We've got several customers who weld bosses onto shafts by hand, and no two seams come out alike. I want a five-axis automatic MIG welder that turns the work and carries the torch round the seam by itself. We'd build about 60 a year. The first part is a steel shaft, 40 mm across and 219 long, with a 30 mm boss 104 from one end. The boss has an 8.5 bore and stands 23 proud. That end has a flat 12 mm off the axis, 10 long. Later shafts run to 400 long, 25 kg, and swing inside 150 mm. The work side must also take a K11-100 chuck (72 register, three M8 on an 84 circle).

Turn the work at up to 9 rpm with 40 N m. Allow 5 kg on the torch mount, and get the wire's tip round a box 450 long, 250 deep and 200 high. Speeds: 100 mm/s along the shaft, 50 across and up, 30 degrees a second for the torch's turn. The customer's welding set and feeder stand behind, with a Euro connector and 200 A. There's 220 V single phase, 600 W for us, and air at 6 bar. It goes in a screened welding booth, so expect spatter and grinding dust. Floor space is 1.7 m by 1.2 m, torch swing included. Keep it under 400 kg so a pallet truck can move it.

Stop has to kill the motors and the arc. The torch mustn't sink, no air may keep pushing, and the work mustn't fall out. We're a small machine builder with sheet metal, welding, milling and turning. No machine of ours can mill a welded frame this big, and 60 a year won't carry casting patterns or moulds.

---

**What the boss seam asks for**

The seam is a 30 mm circle laid on a curved surface, about 99 mm round. If the torch turns with the seam at 30 degrees/s, the slides carry the wire round it at 0.52 rad/s × 15 mm = 7.9 mm/s, a sensible welding speed.

One alternative is to hold the torch still and turn the shaft about the boss. A 400 mm shaft then sweeps a circle of at least 400 mm, far more if the boss is near one end, and no tail support can follow it. So the shaft turns only about its own axis, and the torch turns about a vertical one. The torch is cranked so that the wire's tip lies on that vertical axis, 282 below the motor's face. Turning the torch then leaves the tip where it is.

A full turn in one pass would wind up the lead and run the nozzle into the clamp that holds the boss. I weld two halves instead, each with the torch going from 0 to -180 degrees. The spindle rolls the far half toward the torch and rolls the work up to 40 degrees aside at the clamp. The price is two starts and two stops per seam.

**Column and cantilever**

A bridge on two feet would sag about a sixteenth as much as a cantilever under the same load (PL³/48 at mid-span against PL³/3 at the tip). It also needs a second guided foot, driven in step over 270 mm, at the end where the tail works. I choose one column at the left, 400 wide and 1650 high, with a beam 776 long.

The beam (about 24 kg, taken at its middle, 484 mm out) and the lift with its full torch load (about 26 kg at 737 mm) twist the cross slide's base with some 300 N m. Its plate is therefore 40 thick. I expect about 0.9 mm of droop at the torch, to be measured. Taught points absorb it.

The beam's root is the hard joint. The cross drive's 1350 N at the torch, 578 from the root, makes 780 N m. One row of four M6 in the middle of a 30 mm plate has 15 mm of lever to the edge, so 13 kN a screw, more than an M6 of class 8.8 is tightened to. A block bolted behind the beam takes a second row 63 away: 780 / (0.063 × 4) = 3.1 kN, or 5.2 kN at the drive's peak.

**Three slides from one set of parts**

Each slide has two 15 mm profile rails, four blocks, a 16 mm ball screw and a closed-loop NEMA 23 stepper. Carriage, drive housing and nut housing are the same on all three, which makes 180 of each a year.

- The motor gives 1.2 N m at 600 rpm. With a 5 mm lead that is 2π × 0.9 × 1.2 / 0.005 = 1350 N at 50 mm/s; with 10 mm, 675 N at 100 mm/s.
- The lift raises about 12 kg, or 118 N. Its screw can run back under that load, so its motor has a power-off brake.
- Travels are 520, 270 and 230 mm.

Folded aluminium covers close the beam and the lift. The carriage's two ribs reach out through narrow slots, and the blocks have wipers.

**Turning the torch without a reducer**

Gravity puts no torque on a vertical axis. Five kilograms at 150 mm, brought to 30 degrees/s in 0.1 s, takes 0.6 N m; a NEMA 34 stepper gives 3.2. So the steel arm sits straight on the motor's shaft, held by a cross pin and a set screw. The motor's bearings take 5 × 9.81 × 0.15 = 7.4 N m of tilt. There is no breakaway mount. A following error halts all axes, but a hard crash can still bend the shaft. A mount that yields first must be added before release.

**Spindle, and where 200 A goes**

A 25 kg part with its weight 75 off the axis needs 18 N m. A 4.5 N m stepper drives through 20:1 and a 2:1 toothed belt, so 9 rpm is 360 rpm at the motor. The belt sets the limit: 40 N m on a 56 mm pitch radius is 714 N, hence a high-torque HTD belt and a driver set to suit. The motor's 2 N m brake holds 80 N m at the spindle.

Two 30208 taper bearings carry a hollow C45 spindle. With the tail open, a 25 kg shaft 400 long has its centre 323 from the faceplate and loads the front one with about 1 kN.

Welding current through these bearings would pit them. It leaves by a copper ring and a 25 × 32 copper-graphite brush, at 25 A/cm². Headstock and tail stand on phenolic, and a phenolic sleeve parts torch from arm.

**Holding and releasing the shaft**

A 60 deep socket takes the shaft's end, and a pin across it meets the flat. One toggle clamp holds the shaft; the other centres the boss by its bore.

The tail slides on two supported 20 mm shafts, pushed by a 50 mm air cylinder. At 1.8 bar that is 1963 mm² × 0.18, or about 355 N. Even with the whole weight of a 25 kg part on the centre, its cone is pushed back with only 250 × tan 30° = 144 N. Nine anchor places, 25 apart, suit other lengths.

**A frame that nobody machines**

The frame is 50 mm square S235 tube, sawn and welded, with a 6 mm table and 1.2 mm panels. Since it can't be milled, accuracy comes from adjustment. Six hollow screws level the cross slide on its welded pads, and peel shims set headstock and tail. Both are built on the bench.

The slides' bases, carriages and housings are milled from 6061, and round parts are turned. Sheet is laser cut, so odd openings need no tools. Rails, screws, motors, reducer, clamps, torch and switchgear are bought.

**Stop, leads and hoses**

Stop, power off or the side door's switch opens both channels of a safety relay. It drops two contactors in series and the relay board's supply: motor power and arc go, both brakes fall in, and a 5/3 valve vents both ends of the cylinder. Socket and clamps keep the work. Apart from the main switch at the rear, mains parts sit behind a screwed guard, because the front door has no lock.

The torch lead is clamped behind the lift, with free loops on either side, and drops through a 70 mm eye that lets its 50 mm plug through. The leads for the beam, lift and torch motors cross to the beam in one harness; those for lift and torch go on to the lift in a conduit. Gas and air lines pass the table in sealing grommets.

**Building and servicing it**

Weld and coat the frame, then bolt in the finished headstock and its drive. The cross slide goes in through the column's rear hatch; beam, lift and torch follow. Then come fixture, tail, electrics and doors. Holes in the covers' sides reach the grease nipples and coupling screws.

**Check against the brief**

- Seam all round: met in two halves. The nozzle passes the clamp by an estimated 3.7 mm; to be tested.
- Shafts to 400 long: met; the tail serves work ending up to 566 from the faceplate, and a 400 shaft ends at 523. Each boss position needs its own fixture.
- 150 mm swing: met; it needs 75, the table is 109 below the axis, and the tail's higher plate starts 36 beyond the work.
- 25 kg, 9 rpm: met by calculation. 40 N m: met at the motor, but not shown for the belt, whose permitted pull must be set against the 714 N.
- 5 kg at the torch: motor torque met; shaft bearings to be tested.
- Tip box: met at 510 × 260 × 220 between the overtravel switches, but not with free torch swing throughout. The torch reaches 202 from its axis, so left of X = -85 it can meet the column (602 - 202 = 400). The controller must limit the swing there; that isn't in the model yet.
- Speeds: met at 100, 50, 50 mm/s and 30 degrees/s.
- K11-100 chuck: met; the faceplate has a 71.95 register and three 9 mm holes on an 84 circle.
- 200 A: brush and 250 A torch are rated for it; heating to be tested.
- 220 V, 600 W: met by calculation. At full load and 90% efficiency a 10 A motor supply would bring the draw to (480 + 120) / 0.9 = 667 W, so the 48 V supply gives 7.5 A: (360 + 120) / 0.9 = 533 W. All axes together, at rated force and top speed, put out 3 × 67.5 + 38 + 2 = 242 W, which leaves 118 W of its 360 for losses. The mains draw, and all axes speeding up together, are to be tested.
- Air at 6 bar: met; the tail runs at 1.8.
- Floor: width met, 1.52 m over the door handle. Depth isn't shown yet: about 1.02 m with the torch swung forward, and the torch lead's loop behind brings it to about 1.19 m. With 300 mm of cross travel it would be 1.22 m, 20 mm too much, so the cross slide stops 30 mm sooner at the front. That leaves 270 mm between the buffers, or 260 between the overtravel switches, for the 250 deep box. The lead hangs free and only 10 mm is to spare, so the loop's reach with the slide right back is to be measured, and the loop guided closer if it passes 1.2 m.
- Under 400 kg: about 340 kg by adding up the parts; to be weighed. The lower rails stand 95 off the floor, above a pallet truck's 85 mm forks.
- Stop: met for motors, brakes and air, whose supply is cut. The arc hangs on one relay contact that could weld shut, so the safety relay must open a second in series. Holding 25 kg with the tail vented is to be tested.
- Dust and spatter: not met. The tail's shafts lie open and need wiping, the electrics' vents have no filters, and the slots in covers and column no seals. Bellows, filter mats and brush strips must be added.

design.py (build123d, millimetres) builds the pieces and their assembly, and ends with product, the parts list, where each made piece names the folder of its shop programs. Its other words: bodies: what moves as one, the first standing still; joins: how the copies of a body hold; joints: a tree, each at 0 in the pose drawn; stops: copies that meet at the end of a range; loops: pins that close a linkage; couples: gears, screws, belts and cables; cables: drawn only; order: each copy with the way it comes from, and how far; show: about six seconds of the product at work; carries: the load of its use; yearly: how many are made in a year; spec: the ratings, loads, sizes and flows of such a product; drives: what moves each axis; tools: tool points with their payload; unit: two parts of one bought reducer or screw. Part 1 of 5:

FILE: design.py
"""Five-axis rotary MIG welder: a bench, a column with the work spindle, and a torch on three slides and a swivel."""
import math
from functools import cache
from itertools import accumulate
from typing import NamedTuple

from build123d import *


RIGHT, LEFT, BACK, FRONT, UP, DOWN = (1, 0, 0), (-1, 0, 0), (0, 1, 0), (0, -1, 0), (0, 0, 1), (0, 0, -1)
STANDING, HANGING = (Align.CENTER, Align.CENTER, Align.MIN), (Align.CENTER, Align.CENTER, Align.MAX)
CUT = Mode.SUBTRACT

# ---- Metric screws (ISO 261, ISO 273, ISO 4762) and dowels (ISO 2338)
PITCH = {3: 0.5, 4: 0.7, 5: 0.8, 6: 1, 8: 1.25, 10: 1.5, 16: 1.5}
TAP_DRILL = {3: 2.5, 4: 3.3, 5: 4.2, 6: 5, 8: 6.8, 10: 8.5, 16: 14.5}
CLEAR = {3: 3.4, 4: 4.5, 5: 5.5, 6: 6.6, 8: 9, 10: 11}
HEAD_D = {3: 5.5, 4: 7, 5: 8.5, 6: 10, 8: 13, 10: 16}
SINK_D = {4: 8, 5: 10, 6: 11, 8: 15, 10: 18}
DOWEL_D, DOWEL_L, DOWEL_OUT, DOWEL_TIGHT, DOWEL_SLIP = 6, 16, 7, 5.98, 6.02
LEAD_IN, TIGHT, SLIP, PILOT_PLAY = 0.5, 0.03, 0.02, 0.05
THIN_NUT_T, SHAFT_NUT_T, WASHER_T, THICK_WASHER_T, LOCK_WASHER_T = 6, 8, 1.6, 4, 2.5
RIVET_NUT_D, RIVET_NUT_L, RIVET_HEAD_T = {4: 6.1, 6: 9.1}, {4: 9, 6: 13}, 0.8  # rivet nuts in the tube walls
CLINCH_D, NIPPLE_L = 5.4, 5  # M4 self-clinching nuts; M6 grease nipples to DIN 3405
# Headstock and tail each stand on an insulator and a peel shim, and their bolts in insulating bushes
INSULATOR_T, SHIM_T, SHIM_FULL_T, BUSH_FLANGE_T, BUSH_L, BUSH_D = 5, 1, 2, 3, 9, {6: 8.5, 8: 11}
BUSH_HOLE_D = {6: 9.5, 8: 13}

# ---- Bench and column
WIDTH, DEPTH, COLUMN_W, COLUMN_Z = 1480, 800, 400, 1650
TUBE, TUBE_WALL, TUBE_R, DRAIN_D = 50, 2.5, 4, 13
FRAME_Z, TABLE_T, FOOT_T, BAY_H = 895, 6, 5, 700
MULLION_X, MID_RAIL_Z = 820, 1175
PANEL_T, PANEL_INSET = 1.2, 4
HALF = TUBE / 2
TABLE_Z = FRAME_Z + TABLE_T
BAY_Z = FRAME_Z - TUBE - BAY_H
BAY_MID = BAY_Z + BAY_H / 2
SPAN_X, SPAN_Y, SPAN_COLUMN = WIDTH - 2 * TUBE, DEPTH - 2 * TUBE, COLUMN_W - 2 * TUBE
LEFT_BAY, RIGHT_BAY = MULLION_X - HALF - TUBE, WIDTH - TUBE - MULLION_X - HALF
LEFT_MID, RIGHT_MID = TUBE + LEFT_BAY / 2, WIDTH - TUBE - RIGHT_BAY / 2
LOWER_H, UPPER_H = MID_RAIL_Z - HALF - TABLE_Z, COLUMN_Z - TUBE - MID_RAIL_Z - HALF
LOWER_MID, UPPER_MID = TABLE_Z + LOWER_H / 2, COLUMN_Z - TUBE - UPPER_H / 2
FRAME_YS = (HALF, DEPTH - HALF)
LONG_RAIL_ZS = (BAY_Z - HALF, FRAME_Z - HALF)
COLUMN_RAIL_ZS = (MID_RAIL_Z, COLUMN_Z - HALF)
CROSS_RAILS = [(HALF, LONG_RAIL_ZS[0]), (HALF, LONG_RAIL_ZS[1]), (HALF, COLUMN_RAIL_ZS[1]),
               (WIDTH - HALF, LONG_RAIL_ZS[0]), (WIDTH - HALF, LONG_RAIL_ZS[1]),
               (MULLION_X, LONG_RAIL_ZS[0]), (MULLION_X, LONG_RAIL_ZS[1]), (COLUMN_W - HALF, LONG_RAIL_ZS[1]),  # inner cross rails
               (COLUMN_W - HALF, COLUMN_RAIL_ZS[0]), (COLUMN_W - HALF, COLUMN_RAIL_ZS[1])]
WALL_X = COLUMN_W - PANEL_INSET - PANEL_T
HATCH_W, HATCH_H, HATCH_PITCH = 340, 474, 200  # rear hatch of the column
HATCH_SCREWS = [(x, y) for x in (-HATCH_PITCH / 2, HATCH_PITCH / 2) for y in (-UPPER_H / 2 - HALF, UPPER_H / 2 + HALF)]
VENT_L, VENT_W = 120, 6  # vents in the end panels
POST_SCREW_Z = 1582
POST, POST_H, POST_X, POST_Y, POST_CAP_T = 90, 340, 770, 745, 3
STRIP_Z, STRIP_H, BRACE_W, BRACE_H, BRACE_T = 1070, 8, 60, 105, 5
GUIDE_AT, GUIDE_D, GUIDE_RIM = (710, 840), 70, 12  # the eye lets the torch's plug through
GAS_VALVE_X, GAS_VALVE_Z, GAS_VALVE_PITCH = 800, 1030, 60
RETURN_HOLE, HARNESS_HOLE = (208, 130), (150, 700)  # inside the column
GAS_HOLE, AIR_HOLE = (868, 675), (1142, 350)  # sealed, and over the empty bay
GAS_LINES, AIR_LINES = [(-5, -3, 6), (5, -3, 6), (0, 7, 4)], [(-5, 0, 6), (5, 0, 6)]  # x, y and diameter of each line in its seal
GROMMET_D, HARNESS_GROMMET_D = 32, 70

# ---- Doors
DOOR_GAP, STILE_W, STILE_T, STILE_WALL, STILE_R, DOOR_PANEL_INSET = 3, 40, 20, 1.5, 2.5, 3
DOOR_H = BAY_H - 2 * DOOR_GAP
HINGE_D, HINGE_L, HINGE_PIN, HINGE_X, HINGE_Y, HINGE_ZS = 12, 30, 7, -3, -7, (132, BAY_H - 132)
HANDLE_PITCH, HANDLE_D, HANDLE_OUT, ROSETTE_D = 128, 11, 33, 32
STOP_L, STOP_W, STOP_T, MAGNET_D, MAGNET_T = 40, 30, 5, 20, 10  # magnetic catch

# ---- Control plate
CONTROL_W, CONTROL_H, CONTROL_T = 312, 412, 2
BUTTON_HOLE, BUTTON_PITCH, BUTTON_ROWS = 22.3, 79, (20, -50)  # IEC 60947-5-1 holes for 22 mm operators
GREEN_BUTTONS = [(-BUTTON_PITCH, BUTTON_ROWS[0]), (0, BUTTON_ROWS[0]), (0, BUTTON_ROWS[1])]  # power on, start, reset
RED_BUTTONS = [(-BUTTON_PITCH, BUTTON_ROWS[1]), (BUTTON_PITCH, BUTTON_ROWS[1])]  # power off, stop
LAMP = (BUTTON_PITCH, BUTTON_ROWS[0])
OPERATORS = GREEN_BUTTONS + RED_BUTTONS + [LAMP]
BUTTON_STROKE = 3
DISPLAY_W, DISPLAY_H, DISPLAY_CUT, DISPLAY_Y, DISPLAY_DEEP, DISPLAY_CLAMP_X = 172, 94, (163, 85), 113, 36, 72
LCD_W, LCD_H, LCD_AT = 104, 48, (-12, 4)
KEYS = [(-72 + 12.5 * k, -33) for k in range(10)] + [(x, y) for x in (51, 63, 75) for y in (-33, -16, 0, 16, 32)] + [(-74, y) for y in (-14, 4, 22)]

# ---- The three slides. In a slide, x runs from the motor along the travel, y across
SLIDE_W, GAUGE, SCREW_Z = 190, 70, 30
RAIL_W, RAIL_H, RAIL_PITCH, RAIL_END, RAIL_SEAT, RAIL_GRIP = 15, 15, 60, 20, 2, 9.7  # HGR15 profile rail
RAIL_SEAT_W = RAIL_W + 0.1
BLOCK_L, BLOCK_W, BLOCK_H, BLOCK_HOLES, BLOCK_X = 61.4, 34, 28, 26, 42  # HGH15CA block
CARRIAGE_L, CARRIAGE_W, TUNNEL_W, TUNNEL_Z, DECK_Z, BLOCK_GRIP, DECK_GRIP = 150, 180, 68, 61, 73, 21, 6
RIB_L, RIB_W, RIB_Z, RIB_INNER, RIB_OUTER = 144, 12, 84, 40, 63
CARRIAGE_Z = BLOCK_H - RAIL_SEAT
BALL_SCREW_D, NUT_D, NUT_FLANGE_D, NUT_FLANGE_T, NUT_CIRCLE = 16, 28, 48, 10, 38  # DIN 69051 flanged nut
NUT_HOUSING_L, NUT_HOUSING_W, NUT_HOUSING_Z, NUT_PLAY = 32, 52, 8, 0.5  # the nut centres on its screw before it is tightened
NUT_X = (CARRIAGE_L - NUT_HOUSING_L) / 2
DRIVE_L, DRIVE_W, DRIVE_H, WINDOW_X, WINDOW_L, WINDOW_W, WINDOW_R, WINDOW_Z = 70, 60, 59, 29, 42, 42, 8.5, 14
THRUST_BORE, THRUST_D, THRUST_L, THRUST_SHOULDER_D, COUPLING_WAY_D = 12, 28, 16, 23, 29  # two 7001 bearings
SPACER_BORE, SPACER_D, SPACER_L, CAP_W, CAP_T, CAP_HOLES = THRUST_BORE + 0.1, 17, 5, 44, 5, 32
CAP_NIP = 0.1  # the outer rings stand proud, so that the cap clamps them
COUPLING_X, COUPLING_L, SCREW_START = 9, 30, 24
KEY_WAY_D, KEY_WAY_XS, KEY_WAY_Z = 9, (14, 34), 38  # ways for the key to the coupling's screws
NIPPLE_X, SERVICE_HOLE_D = (CARRIAGE_L + NUT_FLANGE_T) / 2, 11  # holes in the covers' sides reach nipple and coupling
BUFFER_D, BUFFER_BORE, BUFFER_T, SLOT_PLAY = 29, 17, 10, 25
END_T, END_H, END_INSET, END_SCREW_Y, BASE_GRIP = 12, 76, 3, 52, 8
END_BEARING, END_JOURNAL_D, END_SEAT, END_RELIEF_D, END_RELIEF = (10, 26, 8), 10.01, 8.5, 20, 10  # 6000 bearing on an m5 journal, free to float in its wall
ENCODER_D, ENCODER_L, ENCODER_WAY_D = 40, 16, 44
COVER_T, COVER_R, COVER_LAP, SLOT_W, COVER_HOLE_D, COVER_SCREW_Z, EDGE_SCREW_Z = 1.5, 1.5, 14, 15, 4.8, 60, -7
NEMA23, NEMA23_HOLES, NEMA23_PILOT, NEMA23_L, NEMA23_FLANGE, NEMA23_SHAFT = 57, 47.14, 38.1, 76, 5, 8
NEMA34, NEMA34_HOLES, NEMA34_PILOT, NEMA34_L, NEMA34_FLANGE, NEMA34_SHAFT = 86, 69.6, 73, 78, 10, 14
BRAKE_L, PILOT_SEAT = 40, 3
LIMIT_Y, LIMIT_L, LIMIT_W, LIMIT_H, LIMIT_FOOT, LIMIT_PITCH, LEAD_HOLE_D = 43, 15, 12, 25, 4, 23, 17
LIMIT_LEAD, HOME_LEAD = 5, 25  # the overtravel switches, and the cross slide's home switch, trip so far before the buffers
JUNCTION_X, JUNCTION_W, JUNCTION_YS, JUNCTION_H, JUNCTION_FOOT = 14, 60, (-55, 90), 35, 3
HOME_D, HOME_L, HOME_GAP, EAR_Z, EAR_H, EAR_R, BRACKET_L, BRACKET_T, BRACKET_PITCH = 12, 50, 2, 68, 21, 15, 84, 3, 50
HOME_Y, HOME_Z = SLIDE_W / 2 + COVER_T + EAR_H, RIB_Z - HOME_GAP
BEAM_Y, BEAM_Z, LIFT_X, HEAD_Z = 508, 1371, 750, 1297
CARRIAGE_SHIFT = 15  # the lift overhangs its carriage to the left, so that it finds home 13 before the overtravel switch
BEAM_X = LIFT_X + CARRIAGE_SHIFT
CROSS_Y, CROSS_Z, PAD_T, PAD_W, PAD_HOLES = 485, 1330, 25, 40, (-48, 0, 48)
LEVELLER_D, LEVELLER_L, LEVELLER_FOOT, PAD_GAP = 16, 19, 5, 7  # hollow screws set the cross base true on its welded pads
CROSS_STEP_LS, CROSS_STEP_T = (95, 45), 20  # the cross base is stepped for its bolts, and to clear the buttons
ROOT_T, ROOT_XS, ROOT_YS, HARNESS_WAY, HARNESS_WAY_D, HARNESS_SLEEVE_L = 12, (-73, 118), (-125, 138), (63, 118), 19, 36
ROOT_SCREW_YS, ROOT_DOWEL_YS = (-80, -25, 25, 80), (-66, 66)
HEEL_L, HEEL_W, HEEL_T, HEEL_GRIP = 70, 112, 60, 42  # the root block behind the beam
HEEL_Y = (HEEL_W - SLIDE_W) / 2
HEEL_BOLTS, HEEL_SCREW_YS, HEEL_SCREW_Z = [(x, y) for x in (32, 57) for y in (-43, 43)], (-27, -9, 9, 27), 48
LIFT_BASE_T, RIB_GRIP, PLATE_GRIP = 15, 8, 5.5
CLIP_D, CLIP_T, CLIP_W, CLIP_HOLE_Y = 14, 2, 12, 14  # DIN 3016 cable clips on the back of the cross base
LEAD_CLIP_XS, LEAD_CLIP_Y, HARNESS_CLIP_X = (160, -250), -75, 250
LEAD_D, LEAD_CLAMP_AT, LEAD_CLAMP_H, LEAD_CLAMP_NIP, LEAD_CLAMP_SCREWS = 16, (-363, -60), 32, 0.2, [(0, -14), (0, 14)]  # behind the lift


class Slide(NamedTuple):
    origin: tuple
    along: tuple
    out: tuple
    travel: tuple
    base: tuple
    base_t: float
    end_x: float
    rail_x: float
    rail_l: float
    lead: float
    slot: tuple = ()
    home_x: float = 0

    @property
    def place(self):
        return frame(self.origin, self.along, self.out)

    @property
    def motor_x(self):
        return self.travel[0] + NUT_X - NUT_HOUSING_L / 2 - BUFFER_T - CAP_T - DRIVE_L


CROSS = Slide((COLUMN_W - TUBE - PAD_T - PAD_GAP, CROSS_Y, CROSS_Z), BACK, RIGHT, travel=(-150, 120), base=(-480, 310), base_t=40,
              end_x=215, rail_x=-260, rail_l=460, lead=5)  # Y axis, inside the column
BEAM = Slide((BEAM_X, BEAM_Y, BEAM_Z), RIGHT, FRONT, travel=(-215, 305), base=(CROSS.origin[0] + RIB_Z + ROOT_T - BEAM_X, 425), base_t=30,
             end_x=410, rail_x=-310, rail_l=700, lead=10, slot=(-325, 380), home_x=-307)  # X axis
LIFT = Slide((LIFT_X, BEAM_Y - RIB_Z - LIFT_BASE_T, HEAD_Z), DOWN, FRONT, travel=(-200, 30), base=(-408, 140), base_t=LIFT_BASE_T,
             end_x=125, rail_x=-295, rail_l=400, lead=5, slot=(-277, 120), home_x=-214)  # Z axis
SLIDES = (CROSS, BEAM, LIFT)
CROSS_HOME = (CROSS_Y + CROSS.travel[1] + ROOT_XS[1] - HOME_LEAD, CROSS_Z + ROOT_YS[0] + 13)

# ---- Torch head. The swivel's origin is the face of its motor
HEAD_T, HEAD_H, HEAD_YS, FLAG_H, FLAG_Y = 12, 100, (-110, 86), 32, 120
SWIVEL_X, SWIVEL_OUT, SWIVEL_Z, SHELF_W, SHELF_T, SHELF_SCREW_XS = 687, 85, 1277, 92, 12, (-32, 10, 32)
SHELF_LEAD_HOLE, SHELF_LEAD_D, SWIVEL_SWITCH_X = (0, 66), 11, -36
HEAD_CLIP_D, HEAD_CLIP_HOLE_Y, HEAD_CLIP_SCREW, HEAD_CLIP_TURN = 9, 11.5, (-37, 114), -120  # DIN 3016 clip for the swivel's two leads
ARM_T, HUB_W, HUB_Z, THROAT_X, HUB_BORE, HUB_BORE_L, ARM_R = 25, 30, -15, -11, NEMA34_SHAFT + SLIP, 19, 8.5
SET_SCREW_Z, HUB_PIN_D, HUB_PIN_L, HUB_PIN_TIGHT = -24, 4, 24, 3.98  # set screw and cross pin
VANE_GAP, VANE_H = 1, 10  # the arm's vane passes under the swivel's home switch
VANE_X, VANE_Z = SWIVEL_SWITCH_X - LIMIT_W / 2, -SHELF_T - LIMIT_H - VANE_GAP
CLAMP_AT, TORCH_TILT, CLAMP_L, CLAMP_NOSE, PINCH_X, SLIT = (92, -145), 20, 22, 24, 17, 1.5
NECK_D, SLEEVE_D, NECK_STRAIGHT, NECK_R, NECK_BEND, NECK_END, NOZZLE_L, STICK_OUT = 15, 19, 30, 120, 20, 26, 56, 13
COLLAR_D, COLLAR_T, SLEEVE_TIGHT = 30, 4, 0.08  # the sleeve's collar shields the clamp from the arc
HANDLE_ROWS = [(12, 0, 15, 14), (26, 1, 20, 17), (50, 1, 19, 16), (80, 0, 18, 15), (125, -4, 19, 16), (160, -2, 21, 17), (180, 1, 21, 17)]
BOOT_END = 296
SLEEVE_L = CLAMP_L / 2 + HANDLE_ROWS[0][0]  # up to the plastic handle
PLUG_D, PLUG_L, PLUG_AT = 50, 130, (1150, 900)  # the torch's Euro plug lies behind the bench, where the feeder stands

# ---- Spindle
AXIS_Y, AXIS_Z, SPINDLE_ANGLE = 260, 1010, 65
HEADSTOCK_X, HEADSTOCK_T, HEADSTOCK_W, HEADSTOCK_TOP, AIR_GAP = 394, 15, 150, 46, 4  # air parts the headstock from table and wall
HOUSING_D, HOUSING_L, HOUSING_BORE, SPIGOT_D, SPIGOT_L, HOUSING_CIRCLE = 110, 132, 70, 86, 3, 98
HOUSING_MID = HEADSTOCK_X - HOUSING_L / 2
SOLE_T, SOLE_SCREW_YS, SOLE_DOWEL_YS, BED_T, SEAT_W, HOLD_XS, HOLD_YS = 20, (-48, 0, 48), (-24, 24), 12, 32, (-46, 32), (-65, 65)
SOLE_Z = TABLE_Z + BED_T + SHIM_T + INSULATOR_T
TAPER_BORE, TAPER_D, TAPER_T, CONE_L, CUP_L, TAPER_OUT = 40, 80, 19.75, 18, 16, 2  # ISO 355 bearing 30208
TAPER_XS = (HEADSTOCK_X - HOUSING_L - TAPER_OUT, HEADSTOCK_X + TAPER_OUT)
NOSE_D, SEAL_D, SEAL_L, SEAL_IN, SEAL_SLEEVE_L = 48, 62, 8, 4, 14  # DIN 3760 seals
PULLEY_X, SPINDLE_X, SPINDLE_END, SPINDLE_BORE, PULLEY_SEAT_D, RING_SEAT_D = 156, 112, 443, 20, 35, 36
RING_X, RING_L, RING_D, THREAD_END, THREAD_PITCH, RELIEF_L, RELIEF_D, LOCK_NUT_T = 171, 55, 70, 244, 1.5, 4, 37.6, 9
RING_PINCH = (24, 9, 11)  # the head of the screw across the ring's slit
KEY_W, KEY_H, KEY_L, KEY_X, KEY_DEEP = 10, 8, 36, (SPINDLE_X + PULLEY_X) / 2, 5  # DIN 6885 key
BELT_PITCH, BELT_W, BELT_CENTRES, BIG_TEETH, SMALL_TEETH, PULLEY_W = 8, 20, 145.3, 44, 22, 28  # HTD 560-8M
BIG_R, SMALL_R = (n * BELT_PITCH / math.tau - 0.7 for n in (BIG_TEETH, SMALL_TEETH))
REDUCER_X, REDUCER_L, REDUCER_RATIO = PULLEY_X + 13, 100, 20
MOUNT_T, MOUNT_R, MOUNT_W, MOUNT_FOOT, MOUNT_TOP = 5, 6, 150, 78, 46
MOUNT_SLOTS = [(x, y) for x in (-57, 57) for y in (35, 65)]
INDEX_R, INDEX_BACK, INDEX_W, INDEX_FOOT, INDEX_HOLES = 42, 12, 50, 40, [(-16, 26), (16, 26)]
INDEX_OUT = 26  # the index screw stands so far off the pulley, so that the switch senses its head alone
INDEX_X = PULLEY_X - PULLEY_W - INDEX_OUT - HOME_GAP - INDEX_BACK
BRUSH_X, BRUSH_PAD, BRUSH_PAD_T, BRUSH_SIZE, BRUSH_H, HOLDER_FLOOR = 208, (40, 120), 12, (25, 32), 36, 3
HOLDER_SCREWS, PAD_SCREWS = [(0, -29), (0, 29)], [(0, -49), (0, 49)]
SPRING_D, SPRING_WIRE = 16, 1.4
SPRING_L = AXIS_Z - RING_D / 2 - BRUSH_H - TABLE_Z - BRUSH_PAD_T - HOLDER_FLOOR
FACE_X, FACE_D, FACE_T, FACE_RECESS, NOSE_CIRCLE = 453, 98, 12, 2, 34
REGISTER_D, REGISTER_L, CHUCK_CIRCLE = 72, 3, 84  # takes a K11-100 chuck, on three M8 x 25 hexagon bolts from behind

# ---- Fixture and work, along the spindle from the faceplate
FOOT_L, FOOT_FLAT, WEB_T, WEB_YS, WEB_END, SOCKET_X, SOCKET_END, SOCKET_W, SOCKET_L = 16, 40, 24, (-46, 34), 52, 80, 183, 50, 60
WEB_SCREW_YS = (-24, 0, 24)
MOUTH_L, MOUTH_ANGLE = 5, 15  # lead-in of the socket
WORK_FLAT, WORK_FLAT_L = 12, 10  # the flat on the shaft's end lies on a pin across the socket, which clocks and drives it
TOGGLE_XS, TOGGLE_REACH, TOGGLE_BASE_T, TOGGLE_BAR_Z, TOGGLE_BAR_H, TOGGLE_BAR_T, PAD_WAY_D = (101, 160), 67, 3, 28, 9, 8, 18
BAR_PIVOT, LINK_PIVOT, LINK_L, TOGGLE_SPAN, TOGGLE_LEAN, PAST_CENTRE, TOGGLE_SWING = (12, 14), (-15, 14), 10, 30, 30, 2, 105.4
TOGGLE_PIN_D, TOGGLE_EYE_D, TOGGLE_CHEEK_T, TOGGLE_PLAY = 4, 7, 2, 0.1
PILOT_L, PILOT_TIP_D, PILOT_HEAD_D, PILOT_HEAD_T, PILOT_END, PILOT_RELIEF_D, PILOT_RELIEF_L = 7, 3, 12, 3, 19, 4.6, 2  # enters the boss's bore
TOGGLE_HOLES = [(x, y) for x in (-13, 13) for y in (-15, 15)]
WORK_D, WORK_END, WORK_PLAY, BOSS_D, BOSS_L, BOSS_SEAT, BOSS_BORE = 40, 342, 0.1, 30, 30, 13, 8.5
BOSS_X = TOGGLE_XS[1] + TOGGLE_REACH

# ---- Tail slide
TRACK_X, TRACK_L, TRACK_HALF, TRACK_D, TRACK_H, TRACK_FOOT_T = 1080, 560, 200, 20, 27, 5  # SBR20 supported shaft
TRACK_HOLES = [(x, y) for x in (-225, -75, 75, 225) for y in (-15, 15)]
BUSHING_L, BUSHING_W, BUSHING_TOP, BUSHING_HOLES, BUSHING_X = 50, 48, 50, 35, 36  # SBR20UU
TAIL_X, TAIL_T, TAIL_STROKE = 894, 10, 100
TAIL_RESERVE = 10  # stroke left when the centre sits in the work, so that the air presses it there
QUILL_X, QUILL_L, QUILL_D, QUILL_BORE, QUILL_FLAT = 830, 70, 42, 18, 19
QUILL_BEARING, QUILL_TIGHT, QUILL_RELIEF_D, QUILL_RELIEF = (15, 32, 9), 0.01, 26, 1.5  # 6002 bearings in M7 seats
RISER_L, RISER_W, RISER_SCREWS = 40, 30, [(-11, 0), (11, 0)]
RISER_WASHER_T = 3  # keeps the screws' tips off the centre's shank with the shim peeled right away
QUILL_FLAT_L = RISER_L + 0.2
RISER_X = QUILL_X + QUILL_L / 2 - TAIL_X
RISER_H = AXIS_Z - QUILL_FLAT - TABLE_Z - BUSHING_TOP - TAIL_T - SHIM_T - INSULATOR_T
CENTRE_X, CENTRE_D, CENTRE_L, POINT_D, POINT_L = 797, 36, 31, 12, 8
LUG_L, LUG_W, LUG_H, LUG_X, LUG_GRIP, LUG_SCREWS = 56, 44, 32, 33, 18, [(-11, -14), (11, 14)]
CYLINDER_X, CYLINDER_L, CYLINDER_W, CYLINDER_HOLES, PORT_XS = 1073, 138, 62, 48, (13.5, 122.5)  # SDA 50 x 100
ROD_END, ROD_THREAD_L = TAIL_X + LUG_X + LUG_L / 2 - CYLINDER_X, 15
PORT_D, PORT_PITCH, PORT_L, ELBOW_H, ELBOW_L = 13.2, 1.337, 5.5, 10, 16  # G1/4, ISO 228
ANCHOR_W, ANCHOR_T, ANCHOR_GRIP, ANCHOR_SCREW_YS = 100, 16, 34, (-41, 41)
ANCHOR_SHIFTS = range(0, 201, 25)  # each place serves 34 of length, so work may end anywhere from 332 to 566 from the faceplate

# ---- Electrics behind the door
GEAR_W, GEAR_H, GEAR_T, BAR_W, BAR_T = 660, 530, 5, 30, 6
GEAR_SCREWS = [(x, y) for x in (-300, 300) for y in (-250, 250)]
DIN_Y, DIN_L, DIN_SCREW_XS = 150, 657, (-290, 0, 290)  # EN 60715 rail, 35 x 7.5
DIN_UNITS = {"breaker": (36, 82, 72), "filter": (45, 90, 64), "contactor": (45, 78, 86), "second contactor": (45, 78, 86), "motor supply": (86, 125, 128),
             "logic supply": (40, 125, 113), "safety relay": (22.5, 100, 114), "controller": (150, 90, 80),
             "terminals": (90, 50, 72)}  # width, height, depth; from the right
END_CLAMP = (9.5, 44, 32)  # one on each side of every unit
END_CLAMP_XS = list(accumulate((-w - END_CLAMP[0] for w, _, _ in DIN_UNITS.values()), initial=(DIN_L - END_CLAMP[0]) / 2 - 1))
DIN_XS = {name: (a + b) / 2 for name, a, b in zip(DIN_UNITS, END_CLAMP_XS, END_CLAMP_XS[1:])}
GUARD_XS, GUARD_W, GUARD_T, PILLAR_L = (-33, 334), 224, 3, 140  # a screwed guard shuts in all that carries 230 V
PILLARS, NOTCH_W, NOTCH_H, GUARD_LANE = [(-18, 70), (30, 230), (320, 70), (320, 230)], 10, 76, 242
DRIVER_XS, DRIVER_Y, DRIVER_PITCH, DRIVER_W, DRIVER_H, DRIVER_FLANGE = (130, 70, 10, -50, -110), -90, 130, 34, 118, 3
BOARD_W, BOARD_H, BOARD_T, BOARD_HOLE_D, BOARD_AT, STANDOFF_L = 156, 90, 1.6, 3.2, (-230, -80), 10
BOARD_HOLES = [(x, y) for x in (-73, -13, 73) for y in (-40, 40)]
BOARD_PLUG_Y, BOARD_SUPPLY_X, BOARD_INPUT_X, BOARD_OUTPUT_XS = 37, -52, 20, (-52, -26, 0, 26, 52)
EARTH_AT, EARTH_ZS, STRAP_ZS, STRAP_Y = (270, -70), (480, 400, 320), (560, 520), 38
STUD_L, STUD_FLANGE, EARTH_LUG_D, EARTH_LUG_T, EARTH_WASHER_T = 8, 1, 12, 1, 0.5

# ---- Service plate at the rear, as seen from behind
SERVICE_W, SERVICE_H, SERVICE_T, SERVICE_LAP = 420, 600, 2, 22
SERVICE_SCREWS = [(x * (SERVICE_W - SERVICE_LAP) / 2, y * (SERVICE_H - SERVICE_LAP) / 2) for x in (-1, 0, 1) for y in (-1, 0, 1) if x or y]
INLET_PLACES = {"mains": (150, -230, 20), "valve": (-155, 100, 20), "trigger": (90, -230, 16), "return": (-120, -230, 30),
                "release": (-20, 130, 14), "clamp": (-20, 70, 14), "gas in": (20, -230, 14), "gas out": (-30, -230, 14)}  # x, y and thread of each fitting
UNIONS, INLET_L, UNION_OUT, GLAND_OUT = ("release", "clamp", "gas in", "gas out"), 18, 18, 24
ISOLATOR_AT, ISOLATOR_W, ISOLATOR_D, ISOLATOR_L, ISOLATOR_T, ISOLATOR_HOLES = (130, 210), 72, 46, 60, 6, 58
AIR_VALVE_AT, AIR_VALVE_W, AIR_VALVE_T, AIR_VALVE_SCREWS, COIL_W, COIL_Y = (-90, 100), 28, 22, [(-8, -15), (8, 15)], 22, 54
REGULATOR_AT, REGULATOR_W, REGULATOR_PORT, REGULATOR_SCREWS = (-90, -70), 40, (-12, 24), [(-27, 0), (27, 0)]
SERVICE_EARTH = (90, -150)


# ================================================================ Places and patterns
def frame(origin, x, z):
    return Plane(origin=origin, x_dir=x, z_dir=z).location


def facing(way, *points):
    """Places at these points, with their z along way."""
    return [frame(p, BACK if way in (RIGHT, LEFT) else RIGHT, way) for p in points]


def level(pattern, z, way=UP, about=(0, 0)):
    return facing(way, *[(about[0] + x, about[1] + y, z) for x, y in pattern])


def square(side):
    return [(x, y) for x in (-side / 2, side / 2) for y in (-side / 2, side / 2)]


def circle(d, count, start):
    return [(d / 2 * math.cos(a), d / 2 * math.sin(a)) for a in (math.radians(start + 360 * k / count) for k in range(count))]


def point(place, x=0, y=0, z=0):
    return tuple(round(v, 3) for v in (place * Pos(x, y, z)).position)


def slanted(start, length, angle):
    return start[0] + length * math.cos(math.radians(angle)), start[1] + length * math.sin(math.radians(angle))


def on_screw(x, way=RIGHT):
    return frame((x, 0, SCREW_Z), BACK, way)


def round_screw(x, way, pattern):
    return facing(way, *[(x, y, SCREW_Z + z) for y, z in pattern])


def on_axis(x, way=RIGHT, behind=0):
    return frame((x, AXIS_Y + behind, AXIS_Z), BACK, way)


def rail_holes(length):
    return [RAIL_END + RAIL_PITCH * k for k in range((length - 2 * RAIL_END) // RAIL_PITCH + 1)]


def rail_screws(s):
    return [(s.rail_x + x, y) for y in (-GAUGE, GAUGE) for x in rail_holes(s.rail_l)]


def wall_xs(s):
    """Middles of the far wall and, under a cover, of the wall at the motor end."""
    return [s.end_x + END_T / 2] + [s.base[0] + END_INSET + END_T / 2] * bool(s.slot)


def base_screws(s):
    return [(s.motor_x + x, y) for x, y in DRIVE_SCREWS] + [(x, y) for x in wall_xs(s) for y in (-END_SCREW_Y, END_SCREW_Y)]


def buffer_xs(s):
    """Rubber rings that stop the ball nut: one on the bearing cap, and as many on the far wall as fill the room."""
    nut_end = round(s.travel[1] + CARRIAGE_L / 2 + NUT_FLANGE_T)
    return [s.motor_x + DRIVE_L + CAP_T, *range(s.end_x - BUFFER_T, nut_end - 1, -BUFFER_T)]


def limit_switches(s):
    reach = CARRIAGE_L / 2 - LIMIT_LEAD
    return [(s.travel[0] - reach, -LIMIT_Y), (s.travel[1] + reach, LIMIT_Y)]


def limit_screws(s):
    return [(x + dx, y) for x, y in limit_switches(s) for dx, _ in LIMIT_HOLES]


def bracket_screws(s, out):
    return facing(BACK, *[(s.home_x + dx, SLIDE_W / 2 + out, EDGE_SCREW_Z) for dx in (-BRACKET_PITCH / 2, BRACKET_PITCH / 2)])


def skirt_screw(out):
    return facing(FRONT, (LIFT.end_x - 17, -SLIDE_W / 2 - out, EDGE_SCREW_Z))


def cover_screws(s):
    y, xs = SLIDE_W / 2 + COVER_T, wall_xs(s)[:1] if s is BEAM else wall_xs(s)
    sides = facing(BACK, *[(x, y, COVER_SCREW_Z) for x in xs]) + facing(FRONT, *[(x, -y, COVER_SCREW_Z) for x in xs])
    return sides + (level([(x, 0) for x in wall_xs(s)], END_H + COVER_T) if s is BEAM else skirt_screw(COVER_T))


def service_holes(s):
    """In a cover's side: ways for the key to the coupling and, with the slide at 0, for the grease gun to the ball nut."""
    return facing(FRONT, *[(x, -SLIDE_W / 2 - COVER_T, z) for x, z in [(NIPPLE_X, SCREW_Z)] + [(s.motor_x + x, KEY_WAY_Z) for x in KEY_WAY_XS]])


def on_root(y, z):
    """Where a point of the beam's end lies on the root plate."""
    return BEAM_Y - CROSS_Y - z, BEAM_Z - CROSS_Z + y


def rib_holes(x):
    return [(dx, y) for dx in (-x, x) for y in (-GAUGE, GAUGE)]


BLOCKS = [(x, y) for y in (-GAUGE, GAUGE) for x in (-BLOCK_X, BLOCK_X)]
BLOCK_SCREWS = [(x + dx, y + dy) for x, y in BLOCKS for dx, dy in square(BLOCK_HOLES)]
RIB_DOWELS = [(0, -GAUGE), (0, GAUGE)]
NUT_HOUSING_SCREWS = [(x, y) for x in (-8, 8) for y in (-20, 20)]
NUT_SCREWS = circle(NUT_CIRCLE, 4, 45)
DRIVE_SCREWS, DRIVE_DOWELS = [(x, y) for x in (22, 58) for y in (-25, 25)], [(12, 0), (58, 0)]
LIMIT_HOLES = [(-LIMIT_PITCH / 2, 0), (LIMIT_PITCH / 2, 0)]
JUNCTION_SCREWS = [(-37, 52), (37, 52)]
CROSS_BOLTS = [(y - CROSS_Y, z) for y in FRAME_YS for z in PAD_HOLES]
ROOT_SCREWS = [on_root(y, -BEAM.base_t / 2) for y in ROOT_SCREW_YS] + [on_root(HEEL_Y + y, -BEAM.base_t - HEEL_SCREW_Z) for y in HEEL_SCREW_YS]
ROOT_DOWELS = [on_root(y, -BEAM.base_t / 2) for y in ROOT_DOWEL_YS]
LIFT_SCREWS = [(HEAD_Z - BEAM_Z + y, CARRIAGE_SHIFT + x) for x, y in rib_holes(RIB_INNER)]
LIFT_DOWELS = [(HEAD_Z - BEAM_Z + y, CARRIAGE_SHIFT + x) for x, y in RIB_DOWELS]
SHELF_SCREWS = [(HEAD_Z - SWIVEL_Z + SHELF_T / 2, SWIVEL_X - LIFT_X + x) for x in SHELF_SCREW_XS]
HOUSING_SCREWS, NOSE_SCREWS = circle(HOUSING_CIRCLE, 4, 45), circle(NOSE_CIRCLE, 4, 45)
FIXTURE_BOLTS, CHUCK_BOLTS = circle(CHUCK_CIRCLE, 3, 90), circle(CHUCK_CIRCLE, 3, 30)
SOLE_SCREWS, SOLE_DOWELS = ([(y, SOLE_Z + SOLE_T / 2 - AXIS_Z) for y in ys] for ys in (SOLE_SCREW_YS, SOLE_DOWEL_YS))
HOLD_BOLTS, SEAT_HOLES = [(x, y) for x in HOLD_XS for y in HOLD_YS], [(0, y) for y in HOLD_YS]
# A toggle clamp's handle is pinned to the bar's heel and, at its knee, to the link; shut, the knee lies past the line from the link's pivot to the heel
TOGGLE_HEEL, TOGGLE_KNEE = slanted(LINK_PIVOT, TOGGLE_SPAN, TOGGLE_LEAN), slanted(LINK_PIVOT, LINK_L, TOGGLE_LEAN - PAST_CENTRE)
SERVICE_NUTS = [(at[0] + x, at[1] + y) for at, pattern in ((ISOLATOR_AT, square(ISOLATOR_HOLES)), (AIR_VALVE_AT, AIR_VALVE_SCREWS), (REGULATOR_AT, REGULATOR_SCREWS))
                for x, y in pattern]
REDUCER_SCREWS = square(NEMA34_HOLES)
BUSHINGS = [(x, y) for y in (-TRACK_HALF, TRACK_HALF) for x in (-BUSHING_X, BUSHING_X)]
BUSHING_SCREWS = [(x + dx, y + dy) for x, y in BUSHINGS for dx, dy in square(BUSHING_HOLES)]

DOORS = [(Pos(TUBE, 0, BAY_Z), LEFT_BAY), (Pos(0, DEPTH - TUBE, (TABLE_Z + COLUMN_Z - TUBE - BAY_H) / 2) * Rot(0, 0, -90), SPAN_Y)]
DOOR_SWITCH = frame((STILE_T + DOOR_GAP + LIMIT_W / 2, 2 * TUBE, TABLE_Z), BACK, UP)  # senses the side door, which guards the belt
SERVICE = frame((RIGHT_MID, DEPTH - PANEL_INSET + SERVICE_T, BAY_MID), LEFT, BACK)
# Earth studs: three on the rear mullion, one on each hinge post, on each door and on the service plate
MULLION_STUDS = facing(FRONT, *[(MULLION_X, DEPTH - TUBE, z) for z in EARTH_ZS])
EARTH_STUDS = [*MULLION_STUDS[:2],
               *[door * frame((0, STRAP_Y, STRAP_ZS[0]), DOWN, RIGHT) for door, _ in DOORS],
               *[door * frame((DOOR_GAP + STILE_W / 2, STILE_T, STRAP_ZS[1]), DOWN, BACK) for door, _ in DOORS],
               MULLION_STUDS[2], SERVICE * frame((*SERVICE_EARTH, -SERVICE_T), RIGHT, DOWN)]
HATCH = frame((COLUMN_W / 2, DEPTH + RIVET_HEAD_T, UPPER_MID), RIGHT, BACK)
CONTROL = frame((COLUMN_W / 2, -CONTROL_T, UPPER_MID), RIGHT, FRONT)
DISPLAY = CONTROL * Pos(0, DISPLAY_Y)
GEAR = frame((LEFT_MID, DEPTH - TUBE + TUBE_R - GEAR_T, BAY_MID), RIGHT, FRONT)
GUARD = frame((0, DIN_Y, PILLAR_L + GUARD_T), RIGHT, DOWN)  # on the gear plate
INLETS = {name: SERVICE * Pos(x, y) for name, (x, y, _) in INLET_PLACES.items()}
INLET_DS = {name: d for name, (_, _, d) in INLET_PLACES.items()}
ISOLATOR = SERVICE * Pos(*ISOLATOR_AT)
POST_SCREWS = facing(RIGHT, *[(COLUMN_W + RIVET_HEAD_T, y, POST_SCREW_Z) for y in FRAME_YS])
HEEL = frame((BEAM.base[0], HEEL_Y, -BEAM.base_t), RIGHT, DOWN)  # on the beam
LEAD_CLAMP = frame((*LEAD_CLAMP_AT, -LIFT.base_t), RIGHT, DOWN)  # on the lift
# On the cross base: two clips hold the control plate's leads above the belt, the third the fixed end of the beam's harness
CLIPS = [frame((x, LEAD_CLIP_Y, -CROSS.base_t), LEFT, DOWN) for x in LEAD_CLIP_XS] + [frame((HARNESS_CLIP_X, 0, -CROSS.base_t), FRONT, DOWN)]
HEAD_CLIP = Pos(*HEAD_CLIP_SCREW, RIB_Z + HEAD_T) * Rot(0, 0, HEAD_CLIP_TURN) * Pos(0, -HEAD_CLIP_HOLE_Y)  # on the lift
NUT_NIPPLE = frame((-NUT_FLANGE_D / 2, 0, NUT_FLANGE_T / 2), UP, LEFT)  # on a ball nut
PLUG = frame((*PLUG_AT, PLUG_D / 2), BACK, RIGHT)
COVER = Pos(0, 0, END_H + COVER_T) * Rot(180, 0, 0)
SWIVEL = Pos(SWIVEL_X, LIFT.origin[1] - RIB_Z - HEAD_T - SWIVEL_OUT, SWIVEL_Z)
SWIVEL_SWITCH = frame((SWIVEL_SWITCH_X, 0, -SHELF_T), BACK, DOWN)
CLAMP = Pos(CLAMP_AT[0], 0, CLAMP_AT[1]) * Rot(0, TORCH_TILT, 0)
NECK_OUT = Pos(-NECK_R, 0, -NECK_STRAIGHT) * Rot(0, NECK_BEND, 0) * Pos(NECK_R, 0, 0)
TORCH = SWIVEL * CLAMP
NOZZLE = TORCH * NECK_OUT * Pos(0, 0, -NECK_END)
HEADSTOCK_ENDS = [on_axis(HEADSTOCK_X), frame((HEADSTOCK_X - HOUSING_L, AXIS_Y, AXIS_Z), FRONT, LEFT)]
HOUSING_NIPPLE = frame((0, HOUSING_D / 2, -HOUSING_L / 2), RIGHT, BACK)  # on the housing
BED, SOLE = (Pos(HOUSING_MID, AXIS_Y, z) for z in (TABLE_Z, SOLE_Z))
RING_SCREW = frame(RING_PINCH, RIGHT, BACK)  # in the return ring
DRIVE_PIN = frame((SOCKET_END - SOCKET_L + WORK_FLAT_L / 2, -SOCKET_W / 2, -WORK_FLAT - (DOWEL_D + WORK_PLAY) / 2), RIGHT, FRONT)  # in the fixture
FIXTURE = Pos(FACE_X, AXIS_Y, AXIS_Z) * Rot(SPINDLE_ANGLE, 0, 0)
FACE = on_axis(FACE_X) * Rot(0, 0, SPINDLE_ANGLE)
TOGGLES = [Pos(TOGGLE_XS[0], 0, SOCKET_W / 2), Rot(90, 0, 0) * Pos(TOGGLE_XS[1], 0, SOCKET_W / 2)]
REDUCER = on_axis(REDUCER_X, LEFT, BELT_CENTRES)
HUB_SCREW = frame((11.5, 4, -77.5), RIGHT, BACK)  # in the reducer: it clamps the input hub on the motor's shaft
MOUNT = frame((REDUCER_X - MOUNT_T, AXIS_Y + BELT_CENTRES, TABLE_Z), FRONT, UP)
INDEX = frame((INDEX_X, AXIS_Y, TABLE_Z), BACK, UP)
BRUSH = Pos(BRUSH_X, AXIS_Y, TABLE_Z)
TRACKS = [Pos(TRACK_X, AXIS_Y + y, TABLE_Z) for y in (-TRACK_HALF, TRACK_HALF)]
TAIL = Pos(TAIL_X, AXIS_Y, TABLE_Z + BUSHING_TOP)
CYLINDER = frame((CYLINDER_X, AXIS_Y, TABLE_Z + CYLINDER_W / 2), BACK, RIGHT)
ANCHOR_SCREWS = [(CYLINDER_X + CYLINDER_L + ANCHOR_T / 2, AXIS_Y + y) for y in ANCHOR_SCREW_YS]
GAS_VALVE = frame((GAS_VALVE_X, POST_Y - POST / 2 - RIVET_HEAD_T, GAS_VALVE_Z), RIGHT, FRONT)
GAS_VALVE_SCREWS = [(0, -GAS_VALVE_PITCH / 2), (0, GAS_VALVE_PITCH / 2)]
# Each home switch: its sensing face, how far behind that face its sheet lies, and the sheet's thickness
HOMES = [(frame((CROSS.origin[0] + HOME_Z, *CROSS_HOME), BACK, RIGHT), 24, BRACKET_T),
         *[(s.place * Pos(s.home_x, HOME_Y, HOME_Z), HOME_Z - EAR_Z, BRACKET_T) for s in (BEAM, LIFT)],
         (frame((INDEX_X + INDEX_BACK, AXIS_Y, AXIS_Z - INDEX_R), BACK, RIGHT), INDEX_BACK, BRACKET_T)]


# ================================================================ Features that many pieces share
def tapped(d, depth):
    """A blind thread, drilled three pitches deeper."""
    Cylinder(d / 2, depth, align=HANGING, mode=CUT)
    Cylinder(TAP_DRILL[d] / 2, depth + 3 * PITCH[d], align=HANGING, mode=CUT)


def drilled(d, depth):
    Cylinder(d / 2, depth, align=HANGING, mode=CUT)


def seat(d, depth):
    """A bore with a lead-in."""
    drilled(d, depth)
    Cone(d / 2, d / 2 + LEAD_IN, LEAD_IN, align=HANGING, mode=CUT)


def counterbored(d, through, grip):
    drilled(CLEAR[d], through)
    drilled(SINK_D[d], through - grip)


def block(xs, ys, zs, mode=Mode.ADD):
    with Locations((xs[0], ys[0], zs[0])):
        Box(xs[1] - xs[0], ys[1] - ys[0], zs[1] - zs[0], align=Align.MIN, mode=mode)


def both(size):
    return -size / 2, size / 2


def half_section(*points):
    """(radius, z) corners of a round piece."""
    with BuildSketch(Plane.XZ) as section:
        Polygon(*points, align=None)
    return section.sketch


def outline(xs, ys, r=0):
    with BuildSketch() as sketch:
        with Locations((sum(xs) / 2, sum(ys) / 2)):
            Rectangle(xs[1] - xs[0], ys[1] - ys[0])
        if r:
            fillet(sketch.vertices(), r)
    return sketch.sketch


def angle_section(foot, leg, t, r):
    """A sheet angle across x: its foot runs along +y, its leg stands at y = 0."""
    with BuildSketch(Plane.YZ) as section:
        Polygon((0, 0), (foot, 0), (foot, t), (t, t), (t, leg), (0, leg), align=None)
        fillet(section.vertices().sort_by_distance((t, t, 0))[0], r)
        fillet(section.vertices().sort_by_distance((0, 0, 0))[0], r + t)
    return section.sketch


def channel_section(plane, w, h, t, r):
    """A sheet channel that lies on its back."""
    with BuildSketch(plane) as section, Locations((0, h)):
        RectangleRounded(w, 2 * h, r + t)
        RectangleRounded(w - 2 * t, 2 * (h - t), r, mode=CUT)
        Rectangle(w, h, align=(Align.CENTER, Align.MIN), mode=CUT)
    return section.sketch


def ring(bore, d, length):
    with BuildPart() as p:
        Cylinder(d / 2, length, align=STANDING)
        Hole(bore / 2)
    return p.part


# ================================================================ Bench and column
def tube(length, side=TUBE):
    with BuildPart() as p:
        with BuildSketch():
            RectangleRounded(side, side, TUBE_R)
            RectangleRounded(side - 2 * TUBE_WALL, side - 2 * TUBE_WALL, TUBE_R - TUBE_WALL, mode=CUT)
        extrude(amount=length)
    return p.part


def make_tall_post():
    return tube(COLUMN_Z - FOOT_T)


def make_column_post():
    with BuildPart() as p:
        add(tube(COLUMN_Z - FRAME_Z))
        with Locations(*facing(RIGHT, (HALF, 0, POST_SCREW_Z - FRAME_Z))):
            drilled(RIVET_NUT_D[6], TUBE_WALL)
    return p.part


def make_leg():
    return tube(FRAME_Z - FOOT_T)


def make_long_rail():
    return tube(SPAN_X)


def make_cross_rail():
    return tube(SPAN_Y)


def make_mullion():
    return tube(BAY_H)


def make_column_rail():
    return tube(SPAN_COLUMN)


def make_hatch_rail():
    with BuildPart() as p:
        add(tube(SPAN_COLUMN))
        with Locations(*facing(RIGHT, *[(HALF, 0, SPAN_COLUMN / 2 + z) for z in both(HATCH_PITCH)])):
            drilled(RIVET_NUT_D[4], TUBE_WALL)
    return p.part


def make_lead_post():
    with BuildPart() as p:
        add(tube(POST_H, POST))
        with Locations(*facing(FRONT, *[(GAS_VALVE_X - POST_X, -POST / 2, GAS_VALVE_Z - TABLE_Z + z) for _, z in GAS_VALVE_SCREWS])):
            drilled(RIVET_NUT_D[4], TUBE_WALL)
    return p.part


def make_lead_guide():
    # Caps the post; its eye guides the torch lead down behind the bench
    x, y, r = GUIDE_AT[0] - POST_X, GUIDE_AT[1] - POST_Y, GUIDE_D / 2 + GUIDE_RIM
    with BuildPart() as p:
        extrude(outline((x - r, POST / 2), (-POST / 2, y + r), TUBE_R), POST_CAP_T)
        with Locations((x, y)):
            Hole(GUIDE_D / 2)
    return p.part


def make_post_strip():
    return panel(POST - 2 * TUBE_R, STRIP_H, t=POST_CAP_T)


def make_post_brace():
    with BuildPart() as p:
        with BuildSketch() as side:
            Rectangle(BRACE_W, BRACE_H, align=Align.MIN)
            chamfer(side.vertices().sort_by_distance((0, 0, 0))[-1], 10)
        extrude(amount=BRACE_T)
    return p.part


def make_foot_plate():
    with BuildPart() as p:
        extrude(outline(both(TUBE), both(TUBE), TUBE_R), FOOT_T)
        Hole(DRAIN_D / 2)  # vents and drains the leg
    return p.part


def make_table():
    with BuildPart() as p:
        with BuildSketch() as plan:
            Rectangle(WIDTH, DEPTH, align=Align.MIN)
            fillet(plan.vertices().group_by(Axis.X)[-1], TUBE_R)
            with Locations(*[(x, y) for x in (HALF, COLUMN_W - HALF) for y in FRAME_YS]):
                Rectangle(TUBE + 1, TUBE + 1, mode=CUT)
            with Locations(RETURN_HOLE, GAS_HOLE, AIR_HOLE):
                Circle(GROMMET_D / 2, mode=CUT)
            with Locations(HARNESS_HOLE):
                Circle(HARNESS_GROMMET_D / 2, mode=CUT)
            with Locations((POST_X, POST_Y)):
                Circle(DRAIN_D / 2, mode=CUT)  # vents the post
        extrude(amount=TABLE_T)
        m5 = [(place, TRACK_HOLES) for place in TRACKS] + [(INDEX, INDEX_HOLES), (BRUSH, PAD_SCREWS)]
        with Locations(*[point(place, *xy)[:2] for place, pattern in m5 for xy in pattern]):
            Hole(5 / 2)
        with Locations(*[point(DOOR_SWITCH, *xy)[:2] for xy in LIMIT_HOLES]):
            Hole(3 / 2)
        with Locations(*[point(MOUNT, *xy)[:2] for xy in MOUNT_SLOTS]):
            Hole(6 / 2)
        with Locations(*[(x + shift, y) for x, y in ANCHOR_SCREWS for shift in ANCHOR_SHIFTS]):
            Hole(6 / 2)
    return p.part


def panel(w, h, r=0, t=PANEL_T):
    with BuildPart() as p:
        extrude(outline(both(w), both(h), r), t)
    return p.part


def make_wide_panel():
    return panel(LEFT_BAY, BAY_H)


def make_narrow_panel():
    return panel(RIGHT_BAY, BAY_H)

def make_inlet_panel():
    with BuildPart() as p:
        add(panel(RIGHT_BAY, BAY_H))
        extrude(outline(both(SERVICE_W - 2 * SERVICE_LAP), both(SERVICE_H - 2 * SERVICE_LAP), 6), PANEL_T, mode=CUT)
        with Locations(*SERVICE_SCREWS):
            Hole(CLINCH_D / 2)
    return p.part


def make_service_plate():
    with BuildPart() as p:
        add(panel(SERVICE_W, SERVICE_H, 6, SERVICE_T))
        for x, y, d in [*INLET_PLACES.values(), (*ISOLATOR_AT, ISOLATOR_D)]:
            with Locations((x, y)):
                Hole(d / 2 + 0.25)
        with Locations(*SERVICE_NUTS):
            Hole(CLINCH_D / 2)
        with Locations(*SERVICE_SCREWS):
            Hole(COVER_HOLE_D / 2)
    return p.part


def make_end_panel():
    with BuildPart() as p:
        with BuildSketch():
            Rectangle(SPAN_Y, BAY_H)
            with Locations((0, -BAY_H / 3), (0, BAY_H / 3)), GridLocations(VENT_L + 30, 3 * VENT_W, 2, 4):
                SlotOverall(VENT_L, VENT_W, mode=CUT)
        extrude(amount=PANEL_T)
    return p.part


def make_column_panel():
    return panel(SPAN_COLUMN, LOWER_H)


def make_spindle_wall():
    with BuildPart() as p:
        add(panel(SPAN_Y, LOWER_H))
        extrude(outline([AXIS_Y - DEPTH / 2 + y for y in both(HEADSTOCK_W + 2 * AIR_GAP)], (-LOWER_H, AXIS_Z + HEADSTOCK_TOP + AIR_GAP - LOWER_MID)),
                PANEL_T, mode=CUT)
        with Locations((AXIS_Y - DEPTH / 2, AXIS_Z - LOWER_MID)):
            Hole(HOUSING_D / 2 + AIR_GAP)  # the housing stands higher than its plate
    return p.part


def make_slotted_wall():
    # The ribs of the cross carriage and the beam's harness travel in its slots
    travel, x, y = CROSS.travel[1] - CROSS.travel[0], CROSS_Y + sum(CROSS.travel) / 2 - DEPTH / 2, CROSS_Z - UPPER_MID
    with BuildPart() as p:
        with BuildSketch():
            Rectangle(SPAN_Y, UPPER_H)
            with Locations((x, y - GAUGE), (x, y + GAUGE)):
                SlotOverall(travel + RIB_L + 2 * SLOT_PLAY, SLOT_W + 1, mode=CUT)
            with Locations((x + HARNESS_WAY[0], y + HARNESS_WAY[1])):
                SlotCenterToCenter(travel + SLOT_PLAY, HARNESS_WAY_D + 5, mode=CUT)
            with Locations((CROSS_HOME[0] - DEPTH / 2, CROSS_HOME[1] - UPPER_MID)):
                Circle(HOME_D, mode=CUT)
        extrude(amount=PANEL_T)
    return p.part


def make_switch_tab():
    # Stands on the column's middle rail and holds the cross slide's home switch
    with BuildPart() as p:
        extrude(outline(both(2 * EAR_R), (MID_RAIL_Z + HALF - CROSS_HOME[1], 12)), BRACKET_T)
        Hole(HOME_D / 2 + 0.25)
    return p.part


def make_roof():
    return panel(COLUMN_W, DEPTH, TUBE_R)


def make_hatch():
    with BuildPart() as p:
        add(panel(HATCH_W, HATCH_H, 6))
        with Locations(*HATCH_SCREWS):
            Hole(CLEAR[5] / 2)
    return p.part


def make_control_plate():
    with BuildPart() as p:
        with BuildSketch():
            RectangleRounded(CONTROL_W, CONTROL_H, 10)
            with Locations((0, DISPLAY_Y)):
                RectangleRounded(*DISPLAY_CUT, 1, mode=CUT)
            with Locations(*OPERATORS):
                Circle(BUTTON_HOLE / 2, mode=CUT)
        extrude(amount=CONTROL_T)
    return p.part


def make_slide_pad():
    with BuildPart() as p:
        Box(PAD_W, SLIDE_W, PAD_T, align=HANGING)
        with Locations(*[(0, y) for y in PAD_HOLES]):
            tapped(8, 18)
    return p.part


def make_gear_bar():
    with BuildPart() as p:
        Box(LEFT_BAY, BAR_W, BAR_T, align=HANGING)
        with Locations(*{(x, 0) for x, _ in GEAR_SCREWS}):
            Hole(6 / 2)
    return p.part


def make_gear_plate():
    with BuildPart() as p:
        add(panel(GEAR_W, GEAR_H, 5, GEAR_T))
        with Locations(*GEAR_SCREWS):
            Hole(CLEAR[6] / 2)
        with Locations(*[(x, DIN_Y) for x in DIN_SCREW_XS], *[(x, DRIVER_Y + y) for x in DRIVER_XS for y in both(DRIVER_PITCH)], EARTH_AT):
            Hole(4 / 2)
        with Locations(*PILLARS):
            Hole(5 / 2)
        with Locations(*level(BOARD_HOLES, 0, about=BOARD_AT)):
            Hole(3 / 2)
    return p.part


def make_mains_guard():
    """A tray that lies on its face. No slot or notch lets a finger through."""
    (left, right), h, bend = GUARD_XS, PILLAR_L + GUARD_T - 1, 2 * GUARD_T
    middle = (left + right) / 2
    with BuildPart() as p:
        extrude(channel_section(Plane.YZ.offset(middle), GUARD_W, h, GUARD_T, GUARD_T), right - middle - bend, both=True)
        extrude(channel_section(Plane.XZ.shift_origin((middle, 0, 0)), right - left, h, GUARD_T, GUARD_T), GUARD_W / 2 - bend, both=True)
        with BuildSketch(Plane.XZ):
            with Locations((middle, (h - NOTCH_H) / 2 + 3)), GridLocations(110, 10, 3, 4):
                SlotOverall(95, 4)  # vents
            with Locations(*[(DIN_XS[unit], h) for unit in ("breaker", "motor supply")]):
                SlotOverall(2 * NOTCH_H, NOTCH_W, rotation=90)
        extrude(amount=-GUARD_W, mode=CUT)
        with BuildSketch(Plane.XZ), Locations((middle, h / 2)), GridLocations(110, 10, 3, 6):
            SlotOverall(95, 4)
        extrude(amount=GUARD_W, mode=CUT)
        with BuildSketch(Plane.YZ.offset(left)):
            with Locations((DIN_Y - GUARD_LANE, h)):
                SlotOverall(2 * NOTCH_H, NOTCH_W, rotation=90)
            with Locations((0, h)):
                RectangleRounded(END_CLAMP[1] + 4, 2 * END_CLAMP[2] + 10, 2)  # the rail and its end clamp fill this one
        extrude(amount=GUARD_T, mode=CUT)
        with Locations(*[(x, DIN_Y - y) for x, y in PILLARS]):
            Hole(CLEAR[5] / 2)
    return p.part


def make_relay_board():
    with BuildPart() as p:
        add(panel(BOARD_W, BOARD_H, t=BOARD_T))
        with Locations(*BOARD_HOLES):
            Hole(BOARD_HOLE_D / 2)
    return p.part


# ================================================================ Doors
def mitred(length):
    """A door tube along z; its long side is at -x."""
    with BuildPart() as p:
        with BuildSketch():
            RectangleRounded(STILE_W, STILE_T, STILE_R)
            RectangleRounded(STILE_W - 2 * STILE_WALL, STILE_T - 2 * STILE_WALL, STILE_R - STILE_WALL, mode=CUT)
        extrude(amount=length / 2, both=True)
        with BuildSketch(Plane.XZ):
            reach = (length - STILE_W) / 2
            Polygon((-STILE_W, -reach - STILE_W), (reach, 0), (-STILE_W, reach + STILE_W), align=None)
        extrude(amount=STILE_T, both=True, mode=Mode.INTERSECT)
    return p.part


def make_hinge_stile():
    return mitred(DOOR_H)


def make_handle_stile():
    with BuildPart() as p:
        add(mitred(DOOR_H))
        with Locations(*facing(FRONT, *[(0, -STILE_T / 2, z) for z in both(HANDLE_PITCH)])):
            drilled(CLEAR[5], STILE_WALL)
        with Locations(*facing(BACK, *[(0, STILE_T / 2, z) for z in both(HANDLE_PITCH)])):
            drilled(11, STILE_WALL)  # lets the handle's screw in
    return p.part


def make_front_door_rail():
    return mitred(LEFT_BAY - 2 * DOOR_GAP)


def make_side_door_rail():
    return mitred(SPAN_Y - 2 * DOOR_GAP)


def make_front_door_panel():
    return panel(LEFT_BAY - 2 * (DOOR_GAP + STILE_W), DOOR_H - 2 * STILE_W)


def make_side_door_panel():
    return panel(SPAN_Y - 2 * (DOOR_GAP + STILE_W), DOOR_H - 2 * STILE_W)


def make_door_stop():
    return panel(STOP_L, STOP_W, t=STOP_T)


def make_hinge_pin():
    with BuildPart() as p:
        Cylinder(HINGE_D / 2, HINGE_L, align=HANGING)
        Cylinder(HINGE_PIN / 2 - 0.1, 18, align=STANDING)
        chamfer(p.edges().group_by(Axis.Z)[-1], 1)
        block((-16, -3), (2, -HINGE_Y), (-HINGE_L, -2))
    return p.part


def make_hinge_socket():
    with BuildPart() as p:
        Cylinder(HINGE_D / 2, HINGE_L, align=STANDING)
        block((3, 18), (2, -HINGE_Y), (2, HINGE_L))
        Cylinder(HINGE_PIN / 2, 20, align=STANDING, mode=CUT)
    return p.part
